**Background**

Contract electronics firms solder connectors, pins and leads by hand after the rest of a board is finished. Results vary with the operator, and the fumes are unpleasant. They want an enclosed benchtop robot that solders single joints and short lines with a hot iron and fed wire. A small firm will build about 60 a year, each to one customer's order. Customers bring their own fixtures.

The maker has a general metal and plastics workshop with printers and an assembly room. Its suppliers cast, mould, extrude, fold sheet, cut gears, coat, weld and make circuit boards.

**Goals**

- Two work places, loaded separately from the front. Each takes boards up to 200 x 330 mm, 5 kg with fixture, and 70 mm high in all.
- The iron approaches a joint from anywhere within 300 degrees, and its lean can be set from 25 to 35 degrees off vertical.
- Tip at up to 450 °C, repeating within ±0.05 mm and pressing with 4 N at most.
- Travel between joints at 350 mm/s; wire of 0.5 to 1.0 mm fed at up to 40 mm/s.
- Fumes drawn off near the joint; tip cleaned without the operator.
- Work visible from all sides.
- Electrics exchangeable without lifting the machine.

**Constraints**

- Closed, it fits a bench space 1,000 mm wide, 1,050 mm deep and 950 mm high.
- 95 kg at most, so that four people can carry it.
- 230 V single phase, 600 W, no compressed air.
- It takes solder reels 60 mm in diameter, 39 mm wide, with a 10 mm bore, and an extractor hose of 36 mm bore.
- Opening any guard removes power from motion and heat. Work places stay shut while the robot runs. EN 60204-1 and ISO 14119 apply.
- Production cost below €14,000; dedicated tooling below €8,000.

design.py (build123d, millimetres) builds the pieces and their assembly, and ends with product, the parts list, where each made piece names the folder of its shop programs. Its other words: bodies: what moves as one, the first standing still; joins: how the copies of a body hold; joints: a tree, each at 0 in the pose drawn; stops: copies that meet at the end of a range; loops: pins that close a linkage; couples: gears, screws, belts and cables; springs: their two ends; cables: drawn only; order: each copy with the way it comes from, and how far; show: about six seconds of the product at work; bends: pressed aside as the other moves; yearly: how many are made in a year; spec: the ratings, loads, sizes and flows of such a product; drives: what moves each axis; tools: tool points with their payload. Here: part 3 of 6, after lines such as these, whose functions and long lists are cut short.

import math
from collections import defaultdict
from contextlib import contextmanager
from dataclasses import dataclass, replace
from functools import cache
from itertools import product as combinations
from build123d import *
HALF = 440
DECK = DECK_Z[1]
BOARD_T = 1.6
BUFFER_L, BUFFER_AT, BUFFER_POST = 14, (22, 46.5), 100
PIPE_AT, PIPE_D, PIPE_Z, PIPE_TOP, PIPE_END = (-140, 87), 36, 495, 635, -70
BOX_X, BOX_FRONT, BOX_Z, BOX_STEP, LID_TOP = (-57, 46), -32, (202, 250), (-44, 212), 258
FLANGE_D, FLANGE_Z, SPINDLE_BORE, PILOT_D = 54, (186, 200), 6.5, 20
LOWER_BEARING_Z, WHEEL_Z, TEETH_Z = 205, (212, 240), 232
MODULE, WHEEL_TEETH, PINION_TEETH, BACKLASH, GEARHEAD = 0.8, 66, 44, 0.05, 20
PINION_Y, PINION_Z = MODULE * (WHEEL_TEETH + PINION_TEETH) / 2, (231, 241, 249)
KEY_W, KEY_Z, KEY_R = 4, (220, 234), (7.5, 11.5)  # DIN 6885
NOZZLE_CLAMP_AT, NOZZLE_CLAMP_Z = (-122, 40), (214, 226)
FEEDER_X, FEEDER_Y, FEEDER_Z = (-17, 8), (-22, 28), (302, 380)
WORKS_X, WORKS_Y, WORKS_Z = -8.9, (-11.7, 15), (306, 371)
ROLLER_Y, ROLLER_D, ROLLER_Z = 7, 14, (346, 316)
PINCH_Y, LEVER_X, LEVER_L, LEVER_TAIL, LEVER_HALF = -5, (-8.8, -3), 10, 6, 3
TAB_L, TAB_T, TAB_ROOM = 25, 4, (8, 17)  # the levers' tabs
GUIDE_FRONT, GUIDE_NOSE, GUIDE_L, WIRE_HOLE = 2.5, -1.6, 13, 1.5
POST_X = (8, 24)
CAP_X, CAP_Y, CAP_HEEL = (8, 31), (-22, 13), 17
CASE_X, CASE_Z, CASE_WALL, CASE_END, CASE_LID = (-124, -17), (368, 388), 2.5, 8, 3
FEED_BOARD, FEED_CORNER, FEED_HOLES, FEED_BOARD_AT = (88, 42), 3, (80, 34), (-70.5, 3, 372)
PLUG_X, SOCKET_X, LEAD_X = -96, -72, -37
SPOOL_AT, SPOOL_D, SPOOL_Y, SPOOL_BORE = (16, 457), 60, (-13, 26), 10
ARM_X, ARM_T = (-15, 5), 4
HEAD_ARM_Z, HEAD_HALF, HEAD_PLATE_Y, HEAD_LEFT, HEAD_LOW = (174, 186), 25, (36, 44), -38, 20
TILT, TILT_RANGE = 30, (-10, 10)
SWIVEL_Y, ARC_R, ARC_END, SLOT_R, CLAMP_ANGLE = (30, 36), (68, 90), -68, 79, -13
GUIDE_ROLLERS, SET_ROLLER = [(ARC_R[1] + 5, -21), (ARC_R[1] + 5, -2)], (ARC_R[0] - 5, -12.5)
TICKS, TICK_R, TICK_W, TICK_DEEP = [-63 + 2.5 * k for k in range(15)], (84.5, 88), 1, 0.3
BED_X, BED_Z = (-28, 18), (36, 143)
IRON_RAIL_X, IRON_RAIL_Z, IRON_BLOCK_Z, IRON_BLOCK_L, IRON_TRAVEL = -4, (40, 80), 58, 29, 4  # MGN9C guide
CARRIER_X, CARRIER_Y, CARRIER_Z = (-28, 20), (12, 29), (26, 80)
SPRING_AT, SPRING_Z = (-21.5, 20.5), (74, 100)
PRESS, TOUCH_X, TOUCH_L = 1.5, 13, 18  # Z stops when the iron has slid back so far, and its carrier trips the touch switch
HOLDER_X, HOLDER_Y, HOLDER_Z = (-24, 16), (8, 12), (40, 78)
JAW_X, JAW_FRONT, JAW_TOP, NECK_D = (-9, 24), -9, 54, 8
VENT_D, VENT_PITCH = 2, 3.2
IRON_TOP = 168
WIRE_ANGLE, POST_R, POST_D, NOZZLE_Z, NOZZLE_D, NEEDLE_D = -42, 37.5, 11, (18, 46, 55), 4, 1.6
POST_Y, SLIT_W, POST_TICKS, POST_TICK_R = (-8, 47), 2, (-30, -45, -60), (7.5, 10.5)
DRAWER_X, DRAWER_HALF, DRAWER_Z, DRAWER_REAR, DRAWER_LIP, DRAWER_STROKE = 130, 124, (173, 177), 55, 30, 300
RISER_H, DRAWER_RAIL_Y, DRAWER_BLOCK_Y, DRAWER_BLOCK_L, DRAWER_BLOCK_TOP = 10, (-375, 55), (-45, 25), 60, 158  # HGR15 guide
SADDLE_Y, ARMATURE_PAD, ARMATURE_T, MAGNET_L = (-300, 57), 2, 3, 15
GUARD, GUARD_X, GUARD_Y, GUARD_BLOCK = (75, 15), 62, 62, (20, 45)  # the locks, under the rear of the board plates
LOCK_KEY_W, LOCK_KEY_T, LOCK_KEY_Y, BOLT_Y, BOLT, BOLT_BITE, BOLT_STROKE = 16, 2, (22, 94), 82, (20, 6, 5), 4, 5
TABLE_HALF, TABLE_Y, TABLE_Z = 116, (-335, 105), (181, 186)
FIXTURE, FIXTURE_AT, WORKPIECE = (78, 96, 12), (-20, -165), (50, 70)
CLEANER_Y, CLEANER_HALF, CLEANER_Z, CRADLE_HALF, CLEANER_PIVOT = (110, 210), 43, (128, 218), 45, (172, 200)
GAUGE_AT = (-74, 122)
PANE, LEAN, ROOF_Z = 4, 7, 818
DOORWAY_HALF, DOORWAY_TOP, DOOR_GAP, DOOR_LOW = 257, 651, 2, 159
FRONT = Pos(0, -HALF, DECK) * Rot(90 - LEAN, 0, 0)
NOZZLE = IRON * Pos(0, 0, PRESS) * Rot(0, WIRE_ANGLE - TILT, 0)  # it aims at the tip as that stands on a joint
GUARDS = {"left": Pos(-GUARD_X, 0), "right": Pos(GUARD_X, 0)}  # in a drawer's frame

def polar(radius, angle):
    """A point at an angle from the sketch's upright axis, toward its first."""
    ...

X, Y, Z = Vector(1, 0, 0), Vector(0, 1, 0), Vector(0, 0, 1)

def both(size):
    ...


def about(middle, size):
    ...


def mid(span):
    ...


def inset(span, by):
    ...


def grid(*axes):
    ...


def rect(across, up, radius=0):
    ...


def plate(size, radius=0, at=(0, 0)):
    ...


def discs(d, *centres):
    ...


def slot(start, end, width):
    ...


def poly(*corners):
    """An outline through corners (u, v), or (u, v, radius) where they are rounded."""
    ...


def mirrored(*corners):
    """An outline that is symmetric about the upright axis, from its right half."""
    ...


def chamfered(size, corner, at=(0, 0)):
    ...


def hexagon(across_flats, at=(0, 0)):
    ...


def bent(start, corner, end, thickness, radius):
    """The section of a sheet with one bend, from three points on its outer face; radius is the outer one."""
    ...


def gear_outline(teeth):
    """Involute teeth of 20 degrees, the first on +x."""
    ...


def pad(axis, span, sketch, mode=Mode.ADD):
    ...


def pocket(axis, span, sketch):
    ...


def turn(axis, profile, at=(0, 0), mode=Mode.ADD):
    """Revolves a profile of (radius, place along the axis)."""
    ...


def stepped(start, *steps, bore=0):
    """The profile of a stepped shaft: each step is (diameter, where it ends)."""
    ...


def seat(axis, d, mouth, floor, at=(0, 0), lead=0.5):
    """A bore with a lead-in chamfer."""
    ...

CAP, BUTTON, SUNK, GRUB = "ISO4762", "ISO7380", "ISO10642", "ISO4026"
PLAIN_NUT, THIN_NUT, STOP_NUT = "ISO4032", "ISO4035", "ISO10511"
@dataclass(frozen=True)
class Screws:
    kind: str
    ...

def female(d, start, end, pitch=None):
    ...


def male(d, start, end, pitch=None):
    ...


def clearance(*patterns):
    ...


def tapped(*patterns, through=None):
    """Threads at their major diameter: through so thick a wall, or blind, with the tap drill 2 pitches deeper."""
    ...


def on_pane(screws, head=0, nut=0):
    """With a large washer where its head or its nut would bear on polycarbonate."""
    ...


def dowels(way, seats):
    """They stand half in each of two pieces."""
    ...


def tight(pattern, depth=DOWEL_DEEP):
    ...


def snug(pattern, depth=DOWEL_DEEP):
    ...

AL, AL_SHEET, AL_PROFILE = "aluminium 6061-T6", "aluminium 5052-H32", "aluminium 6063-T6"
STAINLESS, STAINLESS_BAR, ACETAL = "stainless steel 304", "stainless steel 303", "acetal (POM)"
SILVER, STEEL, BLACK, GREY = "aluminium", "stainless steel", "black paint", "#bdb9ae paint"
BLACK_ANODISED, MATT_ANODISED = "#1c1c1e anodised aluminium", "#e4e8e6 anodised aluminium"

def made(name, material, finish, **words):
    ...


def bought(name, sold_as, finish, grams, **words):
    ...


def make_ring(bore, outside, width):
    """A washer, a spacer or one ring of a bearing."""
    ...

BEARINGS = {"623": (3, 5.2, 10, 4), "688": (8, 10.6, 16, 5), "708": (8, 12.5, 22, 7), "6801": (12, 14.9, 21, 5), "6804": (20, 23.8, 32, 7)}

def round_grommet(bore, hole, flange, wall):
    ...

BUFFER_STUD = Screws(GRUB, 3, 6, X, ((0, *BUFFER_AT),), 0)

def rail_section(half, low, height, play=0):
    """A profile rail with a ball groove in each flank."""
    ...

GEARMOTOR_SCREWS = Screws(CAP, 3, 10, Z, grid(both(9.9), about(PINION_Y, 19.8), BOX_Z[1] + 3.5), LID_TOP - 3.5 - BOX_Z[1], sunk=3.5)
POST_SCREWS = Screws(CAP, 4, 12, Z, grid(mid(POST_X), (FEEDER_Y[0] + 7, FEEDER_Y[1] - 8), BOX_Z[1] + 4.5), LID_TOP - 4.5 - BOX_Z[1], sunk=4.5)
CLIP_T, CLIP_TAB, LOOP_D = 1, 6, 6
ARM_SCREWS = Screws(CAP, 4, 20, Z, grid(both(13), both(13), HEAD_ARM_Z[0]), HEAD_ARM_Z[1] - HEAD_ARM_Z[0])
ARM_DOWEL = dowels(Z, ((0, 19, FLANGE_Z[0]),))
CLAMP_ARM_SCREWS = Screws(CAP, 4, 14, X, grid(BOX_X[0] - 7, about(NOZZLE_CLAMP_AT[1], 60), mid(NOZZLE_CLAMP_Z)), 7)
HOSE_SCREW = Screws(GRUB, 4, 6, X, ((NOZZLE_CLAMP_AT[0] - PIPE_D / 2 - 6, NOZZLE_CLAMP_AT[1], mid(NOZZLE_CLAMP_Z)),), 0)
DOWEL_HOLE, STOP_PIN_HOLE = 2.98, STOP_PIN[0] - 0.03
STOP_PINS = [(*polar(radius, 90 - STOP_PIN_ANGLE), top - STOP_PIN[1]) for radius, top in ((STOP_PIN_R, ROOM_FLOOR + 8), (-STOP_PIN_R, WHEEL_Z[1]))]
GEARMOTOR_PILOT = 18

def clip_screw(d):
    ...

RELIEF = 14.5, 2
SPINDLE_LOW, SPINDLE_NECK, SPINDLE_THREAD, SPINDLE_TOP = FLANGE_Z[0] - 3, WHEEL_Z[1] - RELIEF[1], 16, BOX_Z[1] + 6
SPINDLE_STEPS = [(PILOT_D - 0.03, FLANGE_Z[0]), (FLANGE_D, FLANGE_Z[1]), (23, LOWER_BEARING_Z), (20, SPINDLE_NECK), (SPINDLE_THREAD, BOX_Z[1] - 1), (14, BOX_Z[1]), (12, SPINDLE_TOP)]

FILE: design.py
@made("Spindle", STAINLESS_BAR, STEEL, threads=[male(SPINDLE_THREAD, Z * WHEEL_Z[1], Z * (BOX_Z[1] - 1), 1)])
def make_spindle():
    """Hollow for the wire tube. Its spigot centres the head, and a dowel clocks it."""
    with BuildPart() as part:
        turn("z", stepped(SPINDLE_LOW, *SPINDLE_STEPS, bore=SPINDLE_BORE))
        turn("z", stepped(SPINDLE_NECK, (SPINDLE_THREAD + 1, WHEEL_Z[1]), bore=RELIEF[0]), mode=Mode.SUBTRACT)
        pocket("x", KEY_R, slot((0, KEY_Z[0] + KEY_W / 2), (0, KEY_Z[1] - KEY_W / 2), KEY_W))
        tapped(ARM_SCREWS, through=FLANGE_Z[1] - FLANGE_Z[0])
        tight(ARM_DOWEL)
    return part.part


@bought("Key", "parallel key DIN 6885 A 4x4x14", STEEL, 2)
def make_key():
    with BuildPart() as part:
        pad("x", KEY_R, slot((0, KEY_Z[0] + KEY_W / 2), (0, KEY_Z[1] - KEY_W / 2), KEY_W - 0.02))
    return part.part


WHEEL_HUB, WHEEL_NOSE, WHEEL_BORE, KEYWAY_R, PINION_HUB, PINION_BORE = 27, (23.6, 1.5), 20.02, KEY_R[1] + 0.1, 16, 6.02


@made("Wheel", "brass C360", "brass")
def make_wheel():
    with BuildPart() as part:
        pad("z", (TEETH_Z, WHEEL_Z[1]), gear_outline(WHEEL_TEETH))
        turn("z", stepped(WHEEL_Z[0], (WHEEL_NOSE[0], WHEEL_Z[0] + WHEEL_NOSE[1]), (WHEEL_HUB, TEETH_Z)))
        seat("z", WHEEL_BORE, *WHEEL_Z, lead=0.3)
        pocket("z", WHEEL_Z, rect((0, KEYWAY_R), both(KEY_W / 2)))
        pocket("z", (TEETH_Z, WHEEL_Z[1]), discs(STOP_PIN_HOLE, STOP_PINS[1][:2]))
    return part.part


@made("Pinion", STAINLESS_BAR, STEEL)
def make_pinion():
    with BuildPart() as part:
        pad("z", PINION_Z[:2], gear_outline(PINION_TEETH))
        pad("z", PINION_Z[1:], discs(PINION_HUB))
        seat("z", PINION_BORE, PINION_Z[2], PINION_Z[0], lead=0.3)
        for axis in "xy":
            pocket(axis, (0, PINION_HUB / 2), discs(4, (0, mid(PINION_Z[1:]))))
    return part.part


GEARMOTOR = f"stepper gear motor 28 mm, 48 V 1 A, with encoder, sockets and planetary gearbox {GEARHEAD}:1"
GEARMOTOR_TOP, GEARMOTOR_SOCKET = LID_TOP + 76, 22
ENCODER_Z = GEARMOTOR_TOP - 7


@bought("Gearmotor case", GEARMOTOR, BLACK, 230, threads=GEARMOTOR_SCREWS.seen_from(Pos(0, PINION_Y)).threads(7))
def make_gearmotor_case():
    with BuildPart() as part:
        pad("z", (LID_TOP - 2, LID_TOP), discs(GEARMOTOR_PILOT - 0.04))
        pad("z", (LID_TOP, LID_TOP + 9), chamfered(28, 1.5))
        pad("z", (LID_TOP + 9, LID_TOP + 32), discs(28))
        pad("z", (LID_TOP + 32, GEARMOTOR_TOP - 13), chamfered(28, 3))
        pad("z", (GEARMOTOR_TOP - 13, GEARMOTOR_TOP), discs(27))
        pad("x", both(GEARMOTOR_SOCKET), plate((14, 10), 2, (0, ENCODER_Z)))  # keyed plugs: the drive's cable on the left, the home switch on the right
        turn("z", stepped(LID_TOP - 2, (6.05, LID_TOP + 10), (20.2, LID_TOP + 16.1)), mode=Mode.SUBTRACT)
        tapped(GEARMOTOR_SCREWS.seen_from(Pos(0, PINION_Y)), through=7)
    return part.part


@bought("Gearmotor shaft", GEARMOTOR, STEEL, 20)
def make_gearmotor_shaft():
    with BuildPart() as part:
        turn("z", stepped(PINION_Z[0] + 1, (6, LID_TOP + 10.05), (20, LID_TOP + 16)))
        pocket("z", (PINION_Z[0], BOX_Z[1] + 2), rect((2.5, 4), both(4)))
    return part.part


@made("Hose clamp", AL, BLACK_ANODISED)
def make_hose_clamp():
    x, y = NOZZLE_CLAMP_AT
    r, foot = PIPE_D / 2 + 6, BOX_X[0] - CLAMP_ARM_SCREWS.grip
    half = [(BOX_X[0], 36, 1), (foot, 36, 1), (foot, 7, 4), (x + r + 6, 7)]
    with BuildPart() as part:
        pad("z", NOZZLE_CLAMP_Z, Pos(0, y) * (poly(*half, (x, 7), (x, -7), *[(c[0], -c[1], *c[2:]) for c in half[::-1]]) + discs(2 * r, (x, 0))))
        fillet([e for e in part.edges().filter_by(Axis.Z) if x < e.center().X < x + r + 1], 4)
        seat("z", PIPE_D + 0.2, NOZZLE_CLAMP_Z[1], NOZZLE_CLAMP_Z[0], NOZZLE_CLAMP_AT)
        clearance(CLAMP_ARM_SCREWS)
        tapped(HOSE_SCREW, through=8)
    return part.part


NOZZLE_TOP = NOZZLE_CLAMP_Z[1] + 46
SEGMENTS = [(*NOZZLE_CLAMP_AT, NOZZLE_CLAMP_Z[0] - 4), (-121, 36, 160), (-114, 15, 108), (-104, -12, 68), (-91, -24, 48)]
MOUTH, MOUTH_D, HOSE_BORE = (-62, -28, 28), 22, 19  # as near the tip as the turning head allows


@bought("Fume nozzle", "segmented extraction hose 3/4 inch with cuff and nozzle", "black plastic", 130, material=ACETAL)
def make_fume_nozzle():
    """It is bent by hand to clear the head, whenever the iron's angle is changed."""
    links, link = 10, ((0, 23), (0.12, 28), (0.36, 30), (0.62, 28), (0.8, 23.5))  # place along one link, and its diameter there
    with BuildLine() as path:
        Spline(*SEGMENTS, tangents=[-Z, Vector(MOUTH) - SEGMENTS[-1]])
    across = lambda t: Plane(path.line @ t, z_dir=path.line % t, x_dir=Y.cross(path.line % t))
    rings = [(across((k + t) / links), d) for k in range(links) for t, d in link]
    rings += [(across(1), 23), (across(1).offset(5), 29), (across(1).offset((Vector(MOUTH) - SEGMENTS[-1]).length), MOUTH_D)]
    with BuildPart() as part:
        loft([plane * discs(d) for plane, d in rings], ruled=True)
        loft([plane * discs(HOSE_BORE) for plane, d in rings], ruled=True, mode=Mode.SUBTRACT)
        turn("z", stepped(SEGMENTS[0][2], (PIPE_D + 4, NOZZLE_CLAMP_Z[0]), (PIPE_D, NOZZLE_TOP)), NOZZLE_CLAMP_AT)
        turn("z", stepped(SEGMENTS[0][2], (HOSE_BORE + 2, NOZZLE_CLAMP_Z[0]), (PIPE_D - 4, NOZZLE_TOP)), NOZZLE_CLAMP_AT, Mode.SUBTRACT)
    return part.part


# ======================================================================================================================
# Wire feeder: a driven roller above a measuring roller, each with a sprung lever that presses the wire on
# ======================================================================================================================

REAR_WALL = mid((WORKS_Y[1], FEEDER_Y[1]))
FEED_MOTOR, FEED_MOTOR_L, FEED_PILOT, FEED_HOLES_PITCH, FEED_SHAFT_D, FEED_SHAFT_L = 42, 60, 22, 31, 5, 24  # NEMA 17
FEEDER_SCREWS = Screws(CAP, 4, 25, -X, grid(POST_X[1], REAR_WALL, (FEEDER_Z[0] + 5, FEEDER_Z[0] + 21)), POST_X[1] - POST_X[0])
FEED_MOTOR_SCREWS = Screws(CAP, 3, 25, -X, grid(FEEDER_X[1] - 4, ROLLER_Y + FEED_HOLES_PITCH / 2, about(ROLLER_Z[0], FEED_HOLES_PITCH)), 21, sunk=4)
FEED_MOTOR_INNER_SCREWS = Screws(CAP, 3, 8, -X, grid(FEEDER_X[0] + 4, ROLLER_Y - FEED_HOLES_PITCH / 2, about(ROLLER_Z[0], FEED_HOLES_PITCH)), 4, sunk=WORKS_X - FEEDER_X[0] - 4)
WIRE_GUIDE_SCREW = Screws(CAP, 3, 16, -X, ((GUIDE_FRONT, ROLLER_Y, mid(ROLLER_Z)),), GUIDE_FRONT - WORKS_X)
CASE_SCREWS = Screws(CAP, 3, 25, -X, grid(FEEDER_X[1] - 5, (FEEDER_Y[0] + 5, REAR_WALL), CASE_Z[0] + 6), 20, sunk=5)
CAP_SCREWS = Screws(CAP, 3, 25, -X, grid(FEEDER_X[1] + 19, both(8), FEEDER_Z[1] - 4.5), 19, sunk=CAP_X[1] - FEEDER_X[1] - 19)
SPOOL_ARM_SCREWS = Screws(BUTTON, 3, 10, -Y, grid(mid(ARM_X), FEEDER_Y[1] + ARM_T, (ROLLER_Z[0] + 6, ROLLER_Z[0] + 22)), ARM_T)
SENSOR_SCREW = Screws(CAP, 3, 10, -Z, ((0, 14, FEEDER_Z[1] + 6),), 6)
CASE_LID_SCREWS = Screws(SUNK, 3, 8, -Z, grid(inset(CASE_X, CASE_END / 2), about(mid(FEEDER_Y), 16), CASE_Z[1] + CASE_LID), CASE_LID)
FEED_BOARD_SCREWS = Screws(BUTTON, 3, 5, -Z, grid(both(FEED_HOLES[0] / 2), both(FEED_HOLES[1] / 2), BOARD_T), BOARD_T)
PLUG_AT, SOCKET_AT, LEAD_AT = grid((PLUG_X, SOCKET_X, LEAD_X), mid(FEEDER_Y))
D_SUB_HOLE, D_SUB_BODY, D_SUB_SHELL, D_SUB_FLANGE, D_SUB_PITCH = (11.4, 28.8), (10.7, 27.5), (7.9, 24.7), (12.5, 39.2, 1), 33.3  # IEC 60807, shell size A
LID_FACE, JACK_H = CASE_Z[1] + CASE_LID, 5
JACK_STUDS = Screws(GRUB, 3, 5, -Z, grid(PLUG_AT[0], about(PLUG_AT[1], D_SUB_PITCH), LID_FACE + D_SUB_FLANGE[2]), D_SUB_FLANGE[2])
PLUG_FACE = LID_FACE + D_SUB_FLANGE[2] + JACK_H
PLUG_SCREWS = Screws(CAP, 3, 6, -Z, grid(PLUG_AT[0], about(PLUG_AT[1], D_SUB_PITCH), PLUG_FACE + 2.5), 2.5)
SPINDLE_SCREW = Screws(BUTTON, 4, 12, -Y, ((SPOOL_AT[0], FEEDER_Y[1] + ARM_T, SPOOL_AT[1]),), ARM_T)
ROLLERS = [Pos(0, ROLLER_Y, z) for z in ROLLER_Z]
PINCHES = [Pos(0, PINCH_Y, z) for z in ROLLER_Z]
ROLLER_HUB, ROLLER_BORE, ROLLER_END, ROLLER_RIM, GROOVE = 11, FEED_SHAFT_D + 0.02, FEEDER_X[0] + FEED_SHAFT_L, 2, 0.4
ROLLER_SCREW = Screws(GRUB, 3, 3, -Y, ((ROLLER_END - 2.5, 5, 0),), 0)

# In a lever's frame the pinch roller is at the origin, the pivot above it and the spring below it
PINCH_SCREW = Screws(BUTTON, 3, 10, -X, ((3, 0, 0),), 6)
LEVER_PIVOT = Screws(GRUB, 3, 5, -X, ((WORKS_X, 0, LEVER_L),), 0)
LEVER_SPRING_AT, LEVER_SPRING_Y = (mid(LEVER_X), -LEVER_TAIL), (-12, 0)
PRESSURE_SCREW = Screws(GRUB, 5, 5, Y, ((LEVER_SPRING_AT[0], LEVER_SPRING_Y[0] - 5, LEVER_SPRING_AT[1]),), 0)
METER_SCREW = Screws(BUTTON, 5, 10, Y, ((LEVER_SPRING_AT[0], LEVER_SPRING_Y[0] - 10, LEVER_SPRING_AT[1]),), 0)  # its head stands proud, and sets the meter's spring
OUTLET_THREAD, METER_THREAD, LEVER_EYE = 5, 8, 4.05
LEVER_OPEN = math.degrees(math.asin((PINCH_Y - BEARINGS["623"][2] / 2 - WORKS_Y[0]) / LEVER_L))  # the pinch roller meets the wall


@made("Feeder post", AL, SILVER)
def make_feeder_post():
    top, step = FEEDER_Z[0] + 26, FEEDER_Z[0] - 1
    with BuildPart() as part:
        pad("x", POST_X, poly((FEEDER_Y[0], LID_TOP), (FEEDER_Y[1], LID_TOP), (FEEDER_Y[1], top, 1), (WORKS_Y[1], top, 1), (WORKS_Y[1], step, 4), (FEEDER_Y[0], step, 1)))
        clearance(FEEDER_SCREWS)
        tapped(POST_SCREWS)
    return part.part


@made("Feeder housing", AL, BLACK_ANODISED)
def make_feeder_housing():
    with BuildPart() as part:
        pad("x", FEEDER_X, rect(FEEDER_Y, FEEDER_Z, 1))
        pocket("x", (WORKS_X, FEEDER_X[1]), rect(WORKS_Y, WORKS_Z, 3.5) + [Pos(0, z) * rect((FEEDER_Y[0], PINCH_Y), TAB_ROOM) for z in ROLLER_Z])
        pocket("y", (WORKS_Y[1], FEEDER_Y[1]), discs(2.6, *grid(ROLLER_SCREW.seats[0][0], ROLLER_Z)))  # a key reaches the rollers' set screws
        seat("x", FEED_PILOT, FEEDER_X[0], FEEDER_X[0] + 2.5, (ROLLER_Y, ROLLER_Z[0]))
        pocket("x", (FEEDER_X[0], WORKS_X), discs(7, (ROLLER_Y, ROLLER_Z[0])) + discs(METER_THREAD, (ROLLER_Y, ROLLER_Z[1])))  # M8 x 0.75 for the encoder
        pocket("z", (WORKS_Z[1], FEEDER_Z[1]), discs(WIRE_HOLE))
        pocket("z", (FEEDER_Z[0], WORKS_Z[0]), discs(OUTLET_THREAD))
        clearance(FEED_MOTOR_SCREWS, FEED_MOTOR_INNER_SCREWS, CASE_SCREWS)
        tapped(FEEDER_SCREWS, CAP_SCREWS, SPOOL_ARM_SCREWS, SENSOR_SCREW)
        tapped(LEVER_PIVOT.placed(*PINCHES), WIRE_GUIDE_SCREW, through=WORKS_X - FEEDER_X[0])
        tapped(PRESSURE_SCREW.placed(*PINCHES), through=WORKS_Y[0] - FEEDER_Y[0] + 2)
    return part.part


@made("Wire guide", "brass C360", "brass")
def make_wire_guide():
    """Between the rollers it keeps the wire from buckling. The housing's rear wall squares it."""
    low, high = about(mid(ROLLER_Z), GUIDE_L)
    with BuildPart() as part:
        pad("x", (WORKS_X, GUIDE_FRONT), rect((GUIDE_NOSE, WORKS_Y[1]), (low, high)))
        seat("z", WIRE_HOLE, high, low, lead=0.4)
        clearance(WIRE_GUIDE_SCREW)
    return part.part


@made("Roller", STAINLESS_BAR, STEEL)
def make_roller():
    """Its V groove takes wire of 0.5 to 1.0."""
    r = ROLLER_D / 2
    with BuildPart() as part:
        turn("x", [(0, -ROLLER_RIM), (r, -ROLLER_RIM), (r, -GROOVE), (r - GROOVE, 0), (r, GROOVE), (r, ROLLER_RIM), (ROLLER_HUB / 2, ROLLER_RIM), (ROLLER_HUB / 2, ROLLER_END), (0, ROLLER_END)])
        seat("x", ROLLER_BORE, ROLLER_END, -ROLLER_RIM, lead=0.3)
        pocket("y", (0, r), discs(3, (ROLLER_SCREW.seats[0][0], 0)))
    return part.part


@made("Lever", AL, SILVER)
def make_lever():
    """A finger lifts its tab, with 10 N at most, to thread the wire."""
    low, top = -LEVER_TAIL - LEVER_HALF, LEVER_L + LEVER_HALF
    with BuildPart() as part:
        pad("x", LEVER_X, poly((-LEVER_HALF, low, 1), (LEVER_HALF, low, 1), (LEVER_HALF, top, 1), (-TAB_L, top, 1), (-TAB_L, top - TAB_T, 1), (-LEVER_HALF, top - TAB_T, 3.2)))
        pocket("x", LEVER_X, discs(LEVER_EYE, (0, LEVER_L)))
        tapped(PINCH_SCREW, through=LEVER_X[1] - LEVER_X[0])
        pocket("y", (-LEVER_HALF, LEVER_SPRING_Y[1]), discs(3.9, LEVER_SPRING_AT))
    return part.part


@bought("Shim", "shim ring DIN 988 3x5x1", STEEL, 0.1)
def make_shim():
    return make_ring(3.05, 5, 1)

@bought("Shoulder screw", "shoulder screw 4 x 6, M3", STEEL, 1.2, threads=[male(3, X * WORKS_X, X * (WORKS_X - 5))])
def make_shoulder_screw():
    neck = WORKS_X + 6
    with BuildPart() as part:
        turn("x", stepped(WORKS_X - 5, (3, WORKS_X), (4, neck), (6, neck + 2)))
        pocket("x", (neck + 0.5, neck + 2), hexagon(2))
    return part.part


# The feed lever pinches with 19 to 26 N on wire of 0.5 to 1.0, the meter's with 4 to 7 N; the set screw behind the feed spring adds more
FEED_SPRING = {"wire": 0.6, "outer": 3.6, "active_coils": 11, "free_length": 14.3, "fitted_length": LEVER_SPRING_Y[1] - LEVER_SPRING_Y[0], "ends": "closed"}
METER_SPRING = {**FEED_SPRING, "wire": 0.4, "active_coils": 8}


def coil(spring):
    return make_ring(spring["outer"] - 2 * spring["wire"], spring["outer"], spring["fitted_length"])


@made("Feed spring", "spring steel", STEEL)
def make_feed_spring():
    return coil(FEED_SPRING)


@made("Meter spring", "spring steel", STEEL)
def make_meter_spring():
    return coil(METER_SPRING)


FEED_STEPPER = "stepper motor NEMA 17, 24 V 1 A, 0.3 N m, shaft 5 x 24, with encoder"
FEED_MOTOR_END = FEEDER_X[0] - FEED_MOTOR_L
FEED_FACE_HOLES = replace(FEED_MOTOR_INNER_SCREWS, seats=grid(FEEDER_X[0], *[both(FEED_HOLES_PITCH / 2)] * 2), grip=0)


@bought("Feed stator", FEED_STEPPER, "#33363c paint", 240, threads=FEED_FACE_HOLES.threads(6))
def make_feed_stator():
    face = FEEDER_X[0]
    with BuildPart() as part:
        pad("x", (face, face + 2), discs(FEED_PILOT - 0.04))
        pad("x", (face - 10, face), chamfered(FEED_MOTOR, 3))
        pad("x", (FEED_MOTOR_END + 10, face - 10), chamfered(FEED_MOTOR - 0.6, 6))
        pad("x", (FEED_MOTOR_END, FEED_MOTOR_END + 10), chamfered(FEED_MOTOR, 3))
        pad("x", (FEED_MOTOR_END - 18, FEED_MOTOR_END), plate((34, 34), 8))
        turn("x", stepped(FEED_MOTOR_END + 10, (22.3, face - 10), (FEED_SHAFT_D + 0.05, face + 2)), mode=Mode.SUBTRACT)
        tapped(FEED_FACE_HOLES, through=6)
    return part.part


def flatted_shaft(*steps):
    with BuildPart() as part:
        turn("x", stepped(*steps, (FEED_SHAFT_D, ROLLER_END)))
        pocket("x", (WORKS_X + 2, ROLLER_END), rect((2, 3), both(3)))
    return part.part


@bought("Feed rotor", FEED_STEPPER, STEEL, 90)
def make_feed_rotor():
    return flatted_shaft(FEED_MOTOR_END + 10.05, (22, FEEDER_X[0] - 10.05))


METER = "miniature encoder 16 mm, 5 V, 200 lines, M8 bush"
METER_END = FEEDER_X[0] - 20


@bought("Meter case", METER, "black plastic", 12, threads=[male(METER_THREAD, X * FEEDER_X[0], X * (WORKS_X - 1), 0.75)])
def make_meter_case():
    with BuildPart() as part:
        turn("x", stepped(METER_END, (16, FEEDER_X[0]), (METER_THREAD, WORKS_X - 1)))
        turn("x", stepped(METER_END + 8, (12.2, METER_END + 10), (FEED_SHAFT_D + 0.05, WORKS_X)), mode=Mode.SUBTRACT)
    return part.part


@bought("Meter shaft", METER, STEEL, 6)
def make_meter_shaft():
    return flatted_shaft(METER_END + 8.05, (12, METER_END + 9.95))


@made("Feeder cap", "resin", "clear")
def make_feeder_cap():
    """It guards the rollers."""
    low, knee, wall = FEEDER_Z[0] + 2, FEEDER_Z[0] + 38, 2
    with BuildPart() as part:
        pad("y", (CAP_Y[0], WORKS_Y[1] - 0.5), poly((CAP_X[0], low), (CAP_HEEL, low), (CAP_X[1], knee), (CAP_X[1], FEEDER_Z[1]), (CAP_X[0], FEEDER_Z[1])))
        pocket("y", (CAP_Y[0] + wall, CAP_Y[1]), poly((CAP_X[0], low + wall), (CAP_HEEL - wall, low + wall), (CAP_X[1] - wall, knee), (CAP_X[1] - wall, WORKS_Z[1]), (CAP_X[0], WORKS_Z[1])))
        clearance(CAP_SCREWS)
    return part.part


@bought("Wire sensor", "inductive ring sensor 2 mm, 24 V", "black plastic", 5)
def make_wire_sensor():
    with BuildPart() as part:
        pad("z", (FEEDER_Z[1], FEEDER_Z[1] + SENSOR_SCREW.grip), rect(both(5), (-6, 20), 2) - discs(2))
        clearance(SENSOR_SCREW)
    return part.part


FITTING_L = 13


@bought("Push fitting", "push-in fitting M5 for 3 mm tube", "nickel", 3, threads=[male(5, (0, 0, 0), Z * -3.5)])
def make_push_fitting():
    with BuildPart() as part:
        pad("z", (0, 4), hexagon(8))
        turn("z", stepped(-3.5, (5, 0), (7.6, FITTING_L - 2.5), (5, FITTING_L - 1.2), (7, FITTING_L)))
        turn("z", stepped(-3.5, (2, 2), (3.1, FITTING_L)), mode=Mode.SUBTRACT)
    return part.part


@made("Driver box", AL, BLACK_ANODISED)
def make_driver_box():
    room = inset(CASE_X, CASE_END), inset(FEEDER_Y, CASE_WALL)
    with BuildPart() as part:
        pad("z", CASE_Z, rect(CASE_X, FEEDER_Y, 1.5))
        pocket("z", (FEED_BOARD_AT[2], CASE_Z[1]), rect(*room, 3.5))
        pocket("z", (CASE_Z[0] + 1.5, CASE_Z[1]), rect(inset(room[0], 10), inset(room[1], 1.5), 3.5))  # room for the leads under the board
        tapped(CASE_SCREWS, through=CASE_END + 3.5)
        tapped(CASE_LID_SCREWS)
        tapped(FEED_BOARD_SCREWS.placed(Pos(FEED_BOARD_AT)), through=FEED_BOARD_AT[2] - CASE_Z[0])
    return part.part


@made("Feeder board", "FR4", "green plastic")
def make_feeder_board():
    with BuildPart() as part:
        pad("z", (0, BOARD_T), plate(FEED_BOARD, FEED_CORNER) - discs(3.2, *[s[:2] for s in FEED_BOARD_SCREWS.seats]))
    return part.part


@made("Driver lid", AL_SHEET, BLACK_ANODISED)
def make_driver_lid():
    sheet = CASE_Z[1], LID_FACE
    with BuildPart() as part:
        pad("z", sheet, rect(CASE_X, FEEDER_Y, 1.5))
        pocket("z", sheet, plate(D_SUB_HOLE, 2, PLUG_AT) + discs(8.3, SOCKET_AT) + discs(9, LEAD_AT))
        clearance(CASE_LID_SCREWS)
        tapped(JACK_STUDS, through=CASE_LID)
    return part.part


PLUG_H, SOCKET_H, D_SUB_REAR = 36, 30, 4.5


@bought("Feeder socket", "D-sub socket, 15 poles", "nickel", 8)
def make_feeder_socket():
    with BuildPart() as part:
        pad("z", (LID_FACE - D_SUB_REAR, LID_FACE), plate(D_SUB_BODY, 2.5, PLUG_AT))
        pad("z", (LID_FACE, LID_FACE + D_SUB_FLANGE[2]), plate(D_SUB_FLANGE[:2], 1, PLUG_AT) - discs(3.05, *[s[:2] for s in JACK_STUDS.seats]))
        pad("z", (LID_FACE, PLUG_FACE + 1), plate(D_SUB_SHELL, 2.5, PLUG_AT))
    return part.part


@bought("Jack post", "D-sub jack post M3, male and female", "nickel", 1, threads=[male(3, (0, 0, 0), Z * -JACK_STUDS.length), female(3, Z * JACK_H, Z * 1)])
def make_jack_post():
    with BuildPart() as part:
        pad("z", (0, JACK_H), hexagon(5))
        pad("z", (-JACK_STUDS.length, 0), discs(3))
        pocket("z", (0.9, JACK_H), discs(3))
    return part.part


@bought("Feeder plug", "hooded D-sub plug, 15 poles", "nickel", 22)
def make_feeder_plug():
    with BuildPart() as part:
        pad("z", (PLUG_FACE, PLUG_FACE + PLUG_SCREWS.grip), plate(D_SUB_FLANGE[:2], 1.5, PLUG_AT))
        pad("x", about(PLUG_AT[0], 14), Pos(PLUG_AT[1], LID_FACE) * mirrored((13.5, PLUG_FACE - LID_FACE), (13.5, 24), (6, PLUG_H - 4), (6, PLUG_H)))
        pad("z", (PLUG_FACE - 4.5, PLUG_FACE), plate([size + 1.8 for size in D_SUB_SHELL], 3, PLUG_AT))
        pocket("z", (LID_FACE, PLUG_FACE + 1.2), plate([size + 0.2 for size in D_SUB_SHELL], 2.5, PLUG_AT))
        clearance(PLUG_SCREWS)
    return part.part


@bought("Round plug", "M8 socket, 8 poles, with its plug", "nickel", 12, threads=[male(8, (0, 0, 0), Z * -6, 0.5)])
def make_round_plug():
    with BuildPart() as part:
        turn("z", stepped(-6, (8, 0), (11, 3), (9, 5), (10.5, 13), (9, SOCKET_H - 6), (6.5, SOCKET_H)))
    return part.part


@bought("Socket nut", "panel nut M8x0.5", "nickel", 0.7, threads=[female(8, (0, 0, 0), Z * 2.5, 0.5)])
def make_socket_nut():
    with BuildPart() as part:
        pad("z", (0, 2.5), hexagon(10) - discs(8))
    return part.part


@bought("Small grommet", "rubber grommet 6 x 9", "black rubber", 0.4, material="rubber")
def make_small_grommet():
    return round_grommet(6, 9, 11.5, CASE_LID)


@made("Spool arm", STAINLESS, STEEL)
def make_spool_arm():
    x, z = SPOOL_AT
    low = ROLLER_Z[0]
    with BuildPart() as part:
        pad("y", (FEEDER_Y[1], FEEDER_Y[1] + ARM_T), poly((ARM_X[0], low, 2), (ARM_X[1], low, 2), (ARM_X[1], z - 34, 10), (x + 10, z - 10, 8), (x + 10, z + 10, 8), (ARM_X[0], z + 10, 12)))
        clearance(SPOOL_ARM_SCREWS, SPINDLE_SCREW)
    return part.part


COLLAR_D, COLLAR_T = 32, 8
COLLAR_Y = SPOOL_Y[0] - 0.3 - COLLAR_T, SPOOL_Y[0] - 0.3
COLLAR_SCREW = Screws(GRUB, 4, 10, -X, ((SPOOL_BORE / 2 + 9.95, mid(COLLAR_Y), 0),), 0)
SPOOL_END, SPOOL_STEPS = COLLAR_Y[0] - 1, [(SPOOL_BORE - 0.1, SPOOL_Y[1] + 0.2), (16, FEEDER_Y[1])]


@made("Spool spindle", STAINLESS_BAR, STEEL)
def make_spool_spindle():
    with BuildPart() as part:
        turn("y", stepped(SPOOL_END, *SPOOL_STEPS))
        chamfer(part.edges().filter_by(GeomType.CIRCLE).sort_by(Axis.Y)[0], 0.8)
        tapped(SPINDLE_SCREW.seen_from(Pos(SPOOL_AT[0], 0, SPOOL_AT[1])))
    return part.part


@made("Spool collar", ACETAL, "white plastic")
def make_spool_collar():
    with BuildPart() as part:
        pad("y", COLLAR_Y, discs(COLLAR_D) - discs(SPOOL_BORE))
        pocket("x", (0, COLLAR_D / 2), discs(4, (mid(COLLAR_Y), 0)))
    return part.part


@bought("Spool", "reel of solder wire 0.8 mm, 250 g", "#8fe0d4 plastic", 270)
def make_spool():
    with BuildPart() as part:
        turn("y", stepped(SPOOL_Y[0], (SPOOL_D, SPOOL_Y[0] + 2.5), (2 * SPOOL_AT[0], SPOOL_Y[1] - 2.5), (SPOOL_D, SPOOL_Y[1]), bore=SPOOL_BORE + 0.2))
    return part.part


# ======================================================================================================================
# Head: the iron swivels about its own tip, and slides back against a spring when it lands
# ======================================================================================================================

HEAD_PLATE_T, SWIVEL_T = HEAD_PLATE_Y[1] - HEAD_PLATE_Y[0], SWIVEL_Y[1] - SWIVEL_Y[0]
HEAD_PLATE_SCREWS = Screws(CAP, 4, 16, -Y, grid(both(9), HEAD_PLATE_Y[1], mid(HEAD_ARM_Z)), HEAD_PLATE_T)
HEAD_DOWELS = dowels(-Y, grid(both(19), HEAD_PLATE_Y[0], mid(HEAD_ARM_Z)))
HEAD_CLIP = Pos(HEAD_HALF + 4, 0, HEAD_ARM_Z[0]) * Rot(180, 0, 0)
GUIDE_SCREWS = Screws(BUTTON, 3, 12, Y, tuple((x, SWIVEL_Y[0], z) for x, z in [polar(*at) for at in GUIDE_ROLLERS]), SWIVEL_T)
# The inner roller is pushed along its clearance hole until the arc has no play, and locked there
SET_ROLLER_SCREW = Screws(BUTTON, 3, 20, Y, ((polar(*SET_ROLLER)[0], SWIVEL_Y[0], polar(*SET_ROLLER)[1]),), SWIVEL_T + HEAD_PLATE_T, nut=STOP_NUT)
CLAMP_AT = polar(SLOT_R, CLAMP_ANGLE)
CLAMP_SCREW = Screws(CAP, 4, 14, Y, ((CLAMP_AT[0], SWIVEL_Y[0] - 0.8, CLAMP_AT[1]),), SWIVEL_Y[1] - SWIVEL_Y[0] + 0.8)
POST_AT = tuple((NOZZLE * Pos(0, 0, POST_R)).position)[::2]
POST_SCREW = Screws(BUTTON, 3, 16, Z, ((HEAD_LEFT + 4.5, mid(HEAD_PLATE_Y), HEAD_LOW),), POST_AT[1] + SLIT_W / 2 - HEAD_LOW)
SLIT = (HEAD_LEFT - SLIT_W, POST_AT[1]), POST_AT
PLATE_TICKS = [[tuple(Vector(POST_AT) + Vector(polar(r, angle)))[:2] for r in POST_TICK_R] for angle in POST_TICKS] + [[polar(ARC_R[1] + r, CLAMP_ANGLE) for r in (1, 7)]]
NOZZLE_SCREW = Screws(GRUB, 3, 5, Y, ((0, -NOZZLE_D / 2 - 5, POST_R),), 0)
IRON_RAIL_TOP, IRON_BLOCK_TOP = SWIVEL_Y[0] - 6.5, SWIVEL_Y[0] - 10
IRON_RAIL_SCREWS = Screws(CAP, 3, 8, Y, grid(IRON_RAIL_X, SWIVEL_Y[0] - 3, about(mid(IRON_RAIL_Z), 20)), 3, sunk=3.5)
CARRIER_SCREWS = Screws(CAP, 3, 6, Y, grid(about(IRON_RAIL_X, 15), IRON_BLOCK_TOP - 3.5, about(IRON_BLOCK_Z, 10)), 3.5, sunk=IRON_BLOCK_TOP - 3.5 - CARRIER_Y[0])  # the block's threads are 3 deep
HOLDER_SCREWS = Screws(CAP, 3, 10, Y, grid(inset(HOLDER_X, 3.5), HOLDER_Y[0], (59, 70)), HOLDER_Y[1] - HOLDER_Y[0])
VENTS = [(VENT_PITCH * (k + row / 2), JAW_TOP + 2.5 + row * 2.8) for row in (0, 1) for k in range(-3, 2)]
TOUCH_AT = TOUCH_X, CARRIER_Z[1] + PRESS
HOUSING_LOW = CARRIER_Z[1] + IRON_TRAVEL
HOUSING_SCREWS = Screws(CAP, 3, 20, Y, ((BED_X[1] - 5, CARRIER_Y[0] + 3.5, HOUSING_LOW + 8), (BED_X[0] + 5, CARRIER_Y[0] + 3.5, BED_Z[1] - 8)), SWIVEL_Y[0] - CARRIER_Y[0] - 3.5, sunk=3.5)
REST_PIN_AT = IRON_RAIL_X + 7.5, IRON_BLOCK_Z - IRON_BLOCK_L / 2 - 1.5
TICK_LINES = [(polar(TICK_R[0] + k % 2 * 1.5, angle), polar(TICK_R[1], angle)) for k, angle in enumerate(TICKS)]
THUMB_Z = mid((HOLDER_Z[0], JAW_TOP))


@made("Head arm", AL, SILVER)
def make_head_arm():
    with BuildPart() as part:
        pad("z", HEAD_ARM_Z, poly((-HEAD_HALF, -HEAD_HALF, 12), (HEAD_HALF, -HEAD_HALF, 12), (HEAD_HALF, HEAD_PLATE_Y[0]), (-HEAD_HALF, HEAD_PLATE_Y[0])))
        seat("z", PILOT_D, HEAD_ARM_Z[1], HEAD_ARM_Z[0])
        clearance(ARM_SCREWS)
        tapped(HEAD_PLATE_SCREWS, clip_screw(LOOP_D).placed(HEAD_CLIP))
        snug(ARM_DOWEL, HEAD_ARM_Z[1] - HEAD_ARM_Z[0])
        tight(HEAD_DOWELS)
    return part.part


@made("Head plate", AL, MATT_ANODISED)
def make_head_plate():
    """Its slit corner clamps the nozzle's post, which slides and turns in it to aim the wire. Ticks mark that angle, and the index of the arc's scale."""
    top = HEAD_ARM_Z[1]
    with BuildPart() as part:
        pad("y", HEAD_PLATE_Y, poly((HEAD_LEFT, HEAD_LOW, 2), (-16, HEAD_LOW, 2), (-2, 38, 20), (HEAD_HALF, 52, 6), (HEAD_HALF, top, 2), (-HEAD_HALF, top, 2), (-HEAD_HALF, 150, 20), (HEAD_LEFT, 120, 20)))
        pocket("y", HEAD_PLATE_Y, discs(POST_D, POST_AT) + slot(*SLIT, SLIT_W))
        pocket("y", (HEAD_PLATE_Y[0], HEAD_PLATE_Y[0] + TICK_DEEP), Sketch() + [slot(*tick, TICK_W) for tick in PLATE_TICKS])
        clearance(HEAD_PLATE_SCREWS, SET_ROLLER_SCREW, POST_SCREW)
        tapped(GUIDE_SCREWS, CLAMP_SCREW, through=HEAD_PLATE_T)
        tapped(POST_SCREW)
        snug(HEAD_DOWELS, HEAD_PLATE_T)
    return part.part


@made("Swivel", AL, SILVER)
def make_swivel():
    """The bed of the iron's slide, with the arc and its scale."""
    ends = [CLAMP_ANGLE - TILT - t for t in TILT_RANGE]
    with BuildSketch() as track:
        SlotArc(CenterArc((0, 0), SLOT_R, 90 - ends[0], ends[0] - ends[1]), 4.1)
    with BuildPart() as part:
        pad("y", SWIVEL_Y, rect(BED_X, BED_Z, 2) + ((discs(2 * ARC_R[1]) - discs(2 * ARC_R[0])) & poly((0, 0), (0, 200), polar(200, ARC_END))))
        fillet([e for e in part.edges().filter_by(Axis.Y) if abs(e.center().X - BED_X[0]) < 0.01 and BED_Z[0] + 5 < e.center().Z < BED_Z[1] - 5], 3.5)
        pocket("y", SWIVEL_Y, track.sketch)
        pocket("y", (SWIVEL_Y[0], SWIVEL_Y[0] + TICK_DEEP), Sketch() + [slot(*tick, TICK_W) for tick in TICK_LINES])
        pocket("y", SWIVEL_Y, discs(DOWEL_HOLE, REST_PIN_AT) + discs(5, TOUCH_AT))  # M5 x 0.5 for the touch switch
        tapped(IRON_RAIL_SCREWS, HOUSING_SCREWS, through=SWIVEL_Y[1] - SWIVEL_Y[0])
    return part.part


MINIATURE = "linear guide MGN9C, rail and block"


def miniature_section(play=0):
    return Pos(IRON_RAIL_X, SWIVEL_Y[0]) * Rot(0, 0, 180) * rail_section(4.5, 0, SWIVEL_Y[0] - IRON_RAIL_TOP, play)


@bought("Iron rail", MINIATURE, STEEL, 15)
def make_iron_rail():
    with BuildPart() as part:
        pad("z", IRON_RAIL_Z, miniature_section())
        clearance(IRON_RAIL_SCREWS)
    return part.part


@bought("Iron block", MINIATURE, STEEL, 16, threads=CARRIER_SCREWS.threads(3))
def make_iron_block():
    with BuildPart() as part:
        pad("z", about(IRON_BLOCK_Z, IRON_BLOCK_L), rect(about(IRON_RAIL_X, 20), (IRON_BLOCK_TOP, SWIVEL_Y[0] - 2)) - miniature_section(0.02))
        tapped(CARRIER_SCREWS, through=4)
    return part.part


@made("Carrier", AL, "#b98a50 anodised aluminium")
def make_carrier():
    """Its skirts keep flux from the slide."""
    with BuildPart() as part:
        pad("y", CARRIER_Y, rect(CARRIER_X, CARRIER_Z, 1))
        pocket("y", (IRON_BLOCK_TOP, CARRIER_Y[1]), rect(about(IRON_RAIL_X, 22), (BED_Z[0] - 3, CARRIER_Z[1] + 8), 4))
        pocket("z", (SPRING_Z[0], CARRIER_Z[1]), discs(5.5, SPRING_AT))
        clearance(CARRIER_SCREWS)
        tapped(HOLDER_SCREWS)
    return part.part


@made("Spring housing", AL, SILVER)
def make_spring_housing():
    with BuildPart() as part:
        pad("y", (CARRIER_Y[0], SWIVEL_Y[0]), rect(BED_X, (HOUSING_LOW, BED_Z[1]), 2))
        pocket("y", (CARRIER_Y[0] + 3, SWIVEL_Y[0]), rect(inset(BED_X, 11), inset((HOUSING_LOW, BED_Z[1]), 4), 4.5))
        pocket("z", (HOUSING_LOW, SPRING_Z[1]), discs(5.5, SPRING_AT))
        clearance(HOUSING_SCREWS)
    return part.part


IRON_SPRING = {"wire": 0.4, "outer": 5, "active_coils": 14, "free_length": 28, "fitted_length": SPRING_Z[1] - SPRING_Z[0], "ends": "closed"}


@made("Iron spring", "spring steel", STEEL)
def make_iron_spring():
    return coil(IRON_SPRING)


@made("Holder", AL, SILVER)
def make_holder():
    with BuildPart() as part:
        pad("y", HOLDER_Y, rect(HOLDER_X, HOLDER_Z, 2))
        pad("y", (JAW_FRONT, HOLDER_Y[1]), rect(JAW_X, (HOLDER_Z[0], JAW_TOP), 2))
        fillet([e for e in part.edges().filter_by(Axis.Y) if abs(e.center().X - HOLDER_X[1]) + abs(e.center().Z - JAW_TOP) < 0.01], 3.5)
        pocket("y", HOLDER_Y, rect((-13, 5), (JAW_TOP + 8, HOLDER_Z[1] - 4), 3.5) + discs(VENT_D, *VENTS))
        pocket("y", (JAW_FRONT, HOLDER_Y[1]), slot((JAW_X[1] - 9, THUMB_Z), (JAW_X[1] - 6, THUMB_Z), 7))
        seat("z", NECK_D + 0.02, JAW_TOP, HOLDER_Z[0], lead=0.3)
        pocket("y", (JAW_FRONT, 0), discs(3, (0, THUMB_Z)))
        clearance(HOLDER_SCREWS)
    return part.part


NECK_FLAT = 3.6


@bought("Thumb screw", "knurled thumb screw DIN 653 M3x8", STEEL, 3, threads=[male(3, Y * (-NECK_FLAT - 8), Y * -NECK_FLAT)])
def make_thumb_screw():
    with BuildPart() as part:
        turn("y", stepped(-NECK_FLAT - 11, (12, -NECK_FLAT - 8), (3, -NECK_FLAT)))
        pocket("y", (-NECK_FLAT - 11, -NECK_FLAT - 8), discs(0.8, *[polar(6, 15 * k + 7.5) for k in range(24)]))
    return part.part


HEATER_Z, COLLAR_Z, NUT_Z = (12, 31), (29.5, 31), (28.5, 38.5)


@bought("Iron", "robot soldering iron 24 V 150 W with ceramic heater and thermocouple", "#aab2b8 aluminium", 45, threads=[male(7, Z * HEATER_Z[1], Z * (HOLDER_Z[0] - 1), 0.5)])
def make_iron():
    """The thumb screw bears on a flat of its neck, so that the tip can't twist."""
    with BuildPart() as part:
        turn("z", [*stepped(HEATER_Z[0], (3.6, HEATER_Z[1]), (7, HOLDER_Z[0] - 1), (NECK_D, JAW_TOP), (9.5, 68), (12, 80), (11, BED_Z[1] + 2))[:-1], (4, BED_Z[1] + 4), (3, IRON_TOP), (0, IRON_TOP)])
        pocket("z", about(THUMB_Z, 6), rect(both(4), (-5, -NECK_FLAT)))
        pocket("z", (79.6, 80), discs(13) - discs(11))  # the seam of its sleeve
    return part.part


@bought("Tip", "soldering tip 1.6 chisel, iron-plated copper", "nickel", 2.8, material="copper")
def make_tip():
    with BuildPart() as part:
        turn("z", [(0, 0), (0.7, 0), (2, 9), *stepped(10, (5.2, COLLAR_Z[0]), (6.4, COLLAR_Z[1]))[1:]])
        pocket("z", (HEATER_Z[0] - 0.5, HEATER_Z[1]), discs(3.65))
    return part.part


@bought("Tip nut", "knurled cap nut M7x0.5 of the soldering iron", STEEL, 2, threads=[female(7, Z * HEATER_Z[1], Z * NUT_Z[1], 0.5)])
def make_tip_nut():
    with BuildPart() as part:
        turn("z", stepped(NUT_Z[0] - 9, (7, NUT_Z[0]), (9.5, NUT_Z[1])))
        turn("z", stepped(NUT_Z[0] - 9, (5.3, COLLAR_Z[0]), (7, NUT_Z[1])), mode=Mode.SUBTRACT)
        pocket("z", inset(NUT_Z, 1), discs(0.7, *[polar(4.75, 18 * k + 9) for k in range(20)]))
    return part.part


POST_SHANK = POST_D - 0.03


@made("Nozzle post", STAINLESS_BAR, STEEL)
def make_nozzle_post():
    """In the nozzle's frame."""
    with BuildPart() as part:
        pad("y", POST_Y, discs(POST_SHANK, (0, POST_R)))
        chamfer(part.edges().filter_by(GeomType.CIRCLE), 0.5)
        pocket("z", about(POST_R, 2 * POST_D), discs(NOZZLE_D + 0.1))
        pocket("y", (POST_Y[0], 0), discs(3, (0, POST_R)))
    return part.part


NOZZLE_HEAD, NOZZLE_NOSE, NOZZLE_BORE, NEEDLE_Z, NOZZLE_TAP = 8, (2.6, 4), 2.2, (6, 28), 5


@made("Nozzle", STAINLESS_BAR, STEEL)
def make_nozzle():
    start, neck, top = NOZZLE_Z
    with BuildPart() as part:
        turn("z", [(0, start), (NOZZLE_NOSE[0] / 2, start), (NOZZLE_D / 2, start + NOZZLE_NOSE[1]), (NOZZLE_D / 2, neck), (NOZZLE_HEAD / 2, neck), (NOZZLE_HEAD / 2, top), (0, top)])
        turn("z", stepped(start, (NEEDLE_D + 0.05, NEEDLE_Z[1] + 2), (NOZZLE_BORE, top - NOZZLE_TAP - 1.6), (4.2, top - NOZZLE_TAP), (5, top)), mode=Mode.SUBTRACT)
    return part.part


@bought("Needle", "stainless capillary tube 1.6 x 1.2, 22 long, one end countersunk", STEEL, 0.2, material="stainless steel")
def make_needle():
    """It ends far enough from the tip to clear the board at the iron's full travel."""
    with BuildPart() as part:
        pad("z", NEEDLE_Z, discs(NEEDLE_D))
        seat("z", 1.2, *NEEDLE_Z[::-1], lead=0.15)
    return part.part

# ======================================================================================================================
# Drawers, fixture, tip cleaner and tip gauge
# ======================================================================================================================

DRAWER_T = DRAWER_Z[1] - DRAWER_Z[0]
RAIL_LOW = DECK + RISER_H
RISER_W, SADDLE_W, STOP_SIZE, TABLE_DOWEL_D = 30, 40, (35, 12, 35), 6
LOCK_BRACKET_T, CRADLE_T, BRACKET_T, HANDLE_T = 5, 2, 3, 10
DRAWER_RAIL_SCREWS = Screws(CAP, 4, 25, -Z, grid(0, range(DRAWER_RAIL_Y[0] + 35, DRAWER_RAIL_Y[1], 60), RAIL_LOW + 9.7), RISER_H + 9.7, sunk=5.3)
SADDLE_SCREWS = Screws(CAP, 4, 12, -Z, grid(both(13), both(13), DRAWER_BLOCK_TOP + 7.5), 7.5, sunk=DRAWER_Z[0] - DRAWER_BLOCK_TOP - 7.5)
DRAWER_BLOCKS = [Pos(0, y) for y in DRAWER_BLOCK_Y]
DRAWER_SCREWS = Screws(SUNK, 4, 12, -Z, grid(0, range(SADDLE_Y[0] + 15, SADDLE_Y[1], 155), DRAWER_Z[1]), DRAWER_T)
TABLE_SCREWS = Screws(SUNK, 4, 14, -Z, grid(both(TABLE_HALF - 16), (TABLE_Y[0] + 18, DRAWER_REAR - 17), TABLE_Z[1]), TABLE_Z[1] - DRAWER_Z[1])
SHIELD_SCREWS = on_pane(Screws(BUTTON, 4, 10, -Z, grid(both(64), 45, 0), PANE), head=1)
STOP_Y = DRAWER_BLOCK_Y[0] - DRAWER_BLOCK_L / 2 - DRAWER_STROKE - BUFFER_L
STOP_BUFFER = Pos(0, STOP_Y, DECK + STOP_SIZE[2] - 4.5) * Rot(0, 0, -90)
DRAWER_STOP_SCREWS = Screws(BUTTON, 4, 40, -Z, grid(both(11), STOP_Y - STOP_SIZE[1] / 2, DECK + STOP_SIZE[2]), STOP_SIZE[2])
MAGNET_Z = mid((DRAWER_BLOCK_TOP, DRAWER_Z[0]))
ARMATURE_Y = SADDLE_Y[1] + ARMATURE_PAD, SADDLE_Y[1] + ARMATURE_PAD + ARMATURE_T
MAGNET_BACK = ARMATURE_Y[1] + MAGNET_L
ARMATURE_SCREW = Screws(SUNK, 4, 12, -Y, ((0, ARMATURE_Y[1], MAGNET_Z),), ARMATURE_PAD + ARMATURE_T)
MAGNET_SCREW = Screws(BUTTON, 4, 10, -Y, ((0, MAGNET_BACK + LOCK_BRACKET_T, MAGNET_Z),), LOCK_BRACKET_T)
MAGNET_FOOT_SCREWS = Screws(BUTTON, 4, 10, -Z, grid(both(9), MAGNET_BACK + 13, DECK + LOCK_BRACKET_T), LOCK_BRACKET_T)
GUARD_Z = DECK + GUARD_BLOCK[1], DECK + GUARD_BLOCK[1] + GUARD[1]
GUARD_SPAN, LOCK_KEY_Z = (GUARD_Y, GUARD_Y + GUARD[0]), (DRAWER_Z[0] - LOCK_KEY_T, DRAWER_Z[0])
GUARD_SCREWS = Screws(CAP, 4, 60, -Z, grid(0, (GUARD_SPAN[1] - 35, GUARD_SPAN[1] - 7), GUARD_Z[1] - 5), GUARD_Z[1] - 5 - DECK, sunk=5)
LOCK_KEY_SCREWS = Screws(BUTTON, 4, 6, Z, grid(0, (LOCK_KEY_Y[0] + 8, DRAWER_REAR - 9), LOCK_KEY_Z[0]), LOCK_KEY_T)
FIXTURE_SCREWS = Screws(CAP, 3, 12, -Z, grid(both(FIXTURE[0] / 2 - 6), both(FIXTURE[1] / 2 - 8), FIXTURE[2] - 4), FIXTURE[2] - 4, sunk=4)
ON_FIXTURE = Pos(*FIXTURE_AT, TABLE_Z[1])
CRADLE_SCREWS = Screws(BUTTON, 4, 6, -Z, grid(0, about(CLEANER_PIVOT[0], 44), DECK + CRADLE_T), CRADLE_T)
CLEANER_SCREWS = [Screws(CAP, 5, 10, X * -side, ((side * (CRADLE_HALF + CRADLE_T), CLEANER_PIVOT[0], z),), CRADLE_T) for side in (-1, 1) for z in (CLEANER_PIVOT[1], CLEANER_PIVOT[1] - 35)]
GAUGE_SCREWS = Screws(CAP, 4, 10, -Z, grid(GAUGE_AT[0], about(GAUGE_AT[1], 40), DECK + 5), 5)
DRAWER_GUIDE = "linear guide HGH15, rail and blocks"


@made("Riser", AL, SILVER)
def make_riser():
    with BuildPart() as part:
        pad("y", DRAWER_RAIL_Y, rect(both(RISER_W / 2), (DECK, RAIL_LOW)))
        clearance(DRAWER_RAIL_SCREWS)
    return part.part


@bought("Drawer rail", DRAWER_GUIDE, "blackened steel", 620)
def make_drawer_rail():
    with BuildPart() as part:
        pad("y", DRAWER_RAIL_Y, rail_section(7.5, RAIL_LOW, 15))
        clearance(DRAWER_RAIL_SCREWS)
    return part.part


@bought("Drawer block", DRAWER_GUIDE, STEEL, 180, threads=SADDLE_SCREWS.threads(5))
def make_drawer_block():
    with BuildPart() as part:
        pad("y", both(DRAWER_BLOCK_L / 2), rect(both(17), (RAIL_LOW + 4.3, DRAWER_BLOCK_TOP)) - rail_section(7.5, RAIL_LOW, 15, 0.02))
        tapped(SADDLE_SCREWS, through=6)
    return part.part


@made("Saddle", AL, SILVER)
def make_saddle():
    """The drawer's spine."""
    with BuildPart() as part:
        pad("y", SADDLE_Y, rect(both(SADDLE_W / 2), (DRAWER_BLOCK_TOP, DRAWER_Z[0])))
        clearance(SADDLE_SCREWS.placed(*DRAWER_BLOCKS))
        tapped(DRAWER_SCREWS, ARMATURE_SCREW)
    return part.part


@made("Drawer stop", AL, SILVER)
def make_drawer_stop():
    with BuildPart() as part:
        pad("z", (DECK, DECK + STOP_SIZE[2]), rect(both(STOP_SIZE[0] / 2), (STOP_Y - STOP_SIZE[1], STOP_Y)))
        clearance(DRAWER_STOP_SCREWS)
        tapped(replace(BUFFER_STUD, seats=((0, 0, 0),)).placed(STOP_BUFFER))
    return part.part


@made("Drawer", AL_SHEET, SILVER)
def make_drawer():
    """Its lip leans like the hood's front, and carries the shield."""
    lean = math.radians(LEAN)
    lip = lambda z: (-HALF + PANE / math.cos(lean) + (z - DECK) * math.tan(lean), z)
    with BuildPart() as part:
        pad("x", both(DRAWER_HALF), bent((DRAWER_REAR, DRAWER_Z[1]), lip(DRAWER_Z[1]), lip(DRAWER_Z[1] - DRAWER_LIP), DRAWER_T, 2.25 * DRAWER_T))
        clearance(DRAWER_SCREWS)
        tapped(TABLE_SCREWS, SHIELD_SCREWS.placed(FRONT), LOCK_KEY_SCREWS.placed(*GUARDS.values()), through=DRAWER_T)
    return part.part


@bought("Spacer", "spacer sleeve 4.3 x 12 x 4", STEEL, 3)
def make_spacer():
    return make_ring(4.3, 12, TABLE_Z[0] - DRAWER_Z[1])


TABLE_DOWELS = grid(0, inset(TABLE_Y, 40))  # 6 H7, for the user's fixtures


@made("Board plate", AL, SILVER)
def make_board_plate():
    with BuildPart() as part:
        pad("z", TABLE_Z, rect(both(TABLE_HALF), TABLE_Y, 4))
        pocket("z", TABLE_Z, discs(TABLE_DOWEL_D, *TABLE_DOWELS))
        clearance(TABLE_SCREWS)
        tapped(FIXTURE_SCREWS.placed(ON_FIXTURE), through=TABLE_Z[1] - TABLE_Z[0])
    return part.part


NEST, NEST_RELIEF = [size + 0.4 for size in WORKPIECE], 5


@made("Fixture", ACETAL, "white plastic")
def make_fixture():
    """The board lies in a shallow nest, over grooves for its leads. Relieved corners take a square board too."""
    wide, long, high = FIXTURE
    with BuildPart() as part:
        pad("z", (0, high), plate((wide, long), 1))
        pocket("z", (high - 1, high), plate(NEST) + discs(NEST_RELIEF, *grid(*[both(size / 2 - 1.5) for size in NEST])))
        pocket("z", (high - 6, high), Sketch() + [plate((4, long + 10), at=(x, 0)) for x in range(-15, 16, 10)])
        clearance(FIXTURE_SCREWS)
    return part.part


@bought("Workpiece", "prototyping board 50 x 70 with pin rows", "#2f8a4c plastic", 12, prop=True)
def make_workpiece():
    low = FIXTURE[2] - 1
    with BuildPart() as part:
        pad("z", (low, low + BOARD_T), plate(WORKPIECE, 2))
        pad("z", (low - 3, low + BOARD_T + 1), discs(0.9, *grid(range(-15, 16, 10), range(-20, 21, 5))))
    return part.part


@made("Shield", "PC", "clear")
def make_shield():
    with BuildPart() as part:
        pad("z", (-PANE, 0), rect(both(DOORWAY_HALF - DOOR_GAP - DRAWER_X), (2, DOOR_LOW - 3), 3))
        clearance(SHIELD_SCREWS)
    return part.part


@bought("Warning label", "warning label, triangle 50, self-adhesive film", "#f2c818 plastic", 0.3, material="PET")
def make_warning_label():
    with BuildPart() as part:
        pad("z", (0, 0.2), poly((-26, 0, 2.5), (26, 0, 2.5), (0, 47, 2.5)))
    return part.part


@bought("Armature", "armature plate 20 for holding magnet", "zinc steel", 7)
def make_armature():
    with BuildPart() as part:
        pad("y", ARMATURE_Y, discs(20, (0, MAGNET_Z)))
        clearance(ARMATURE_SCREW)
    return part.part
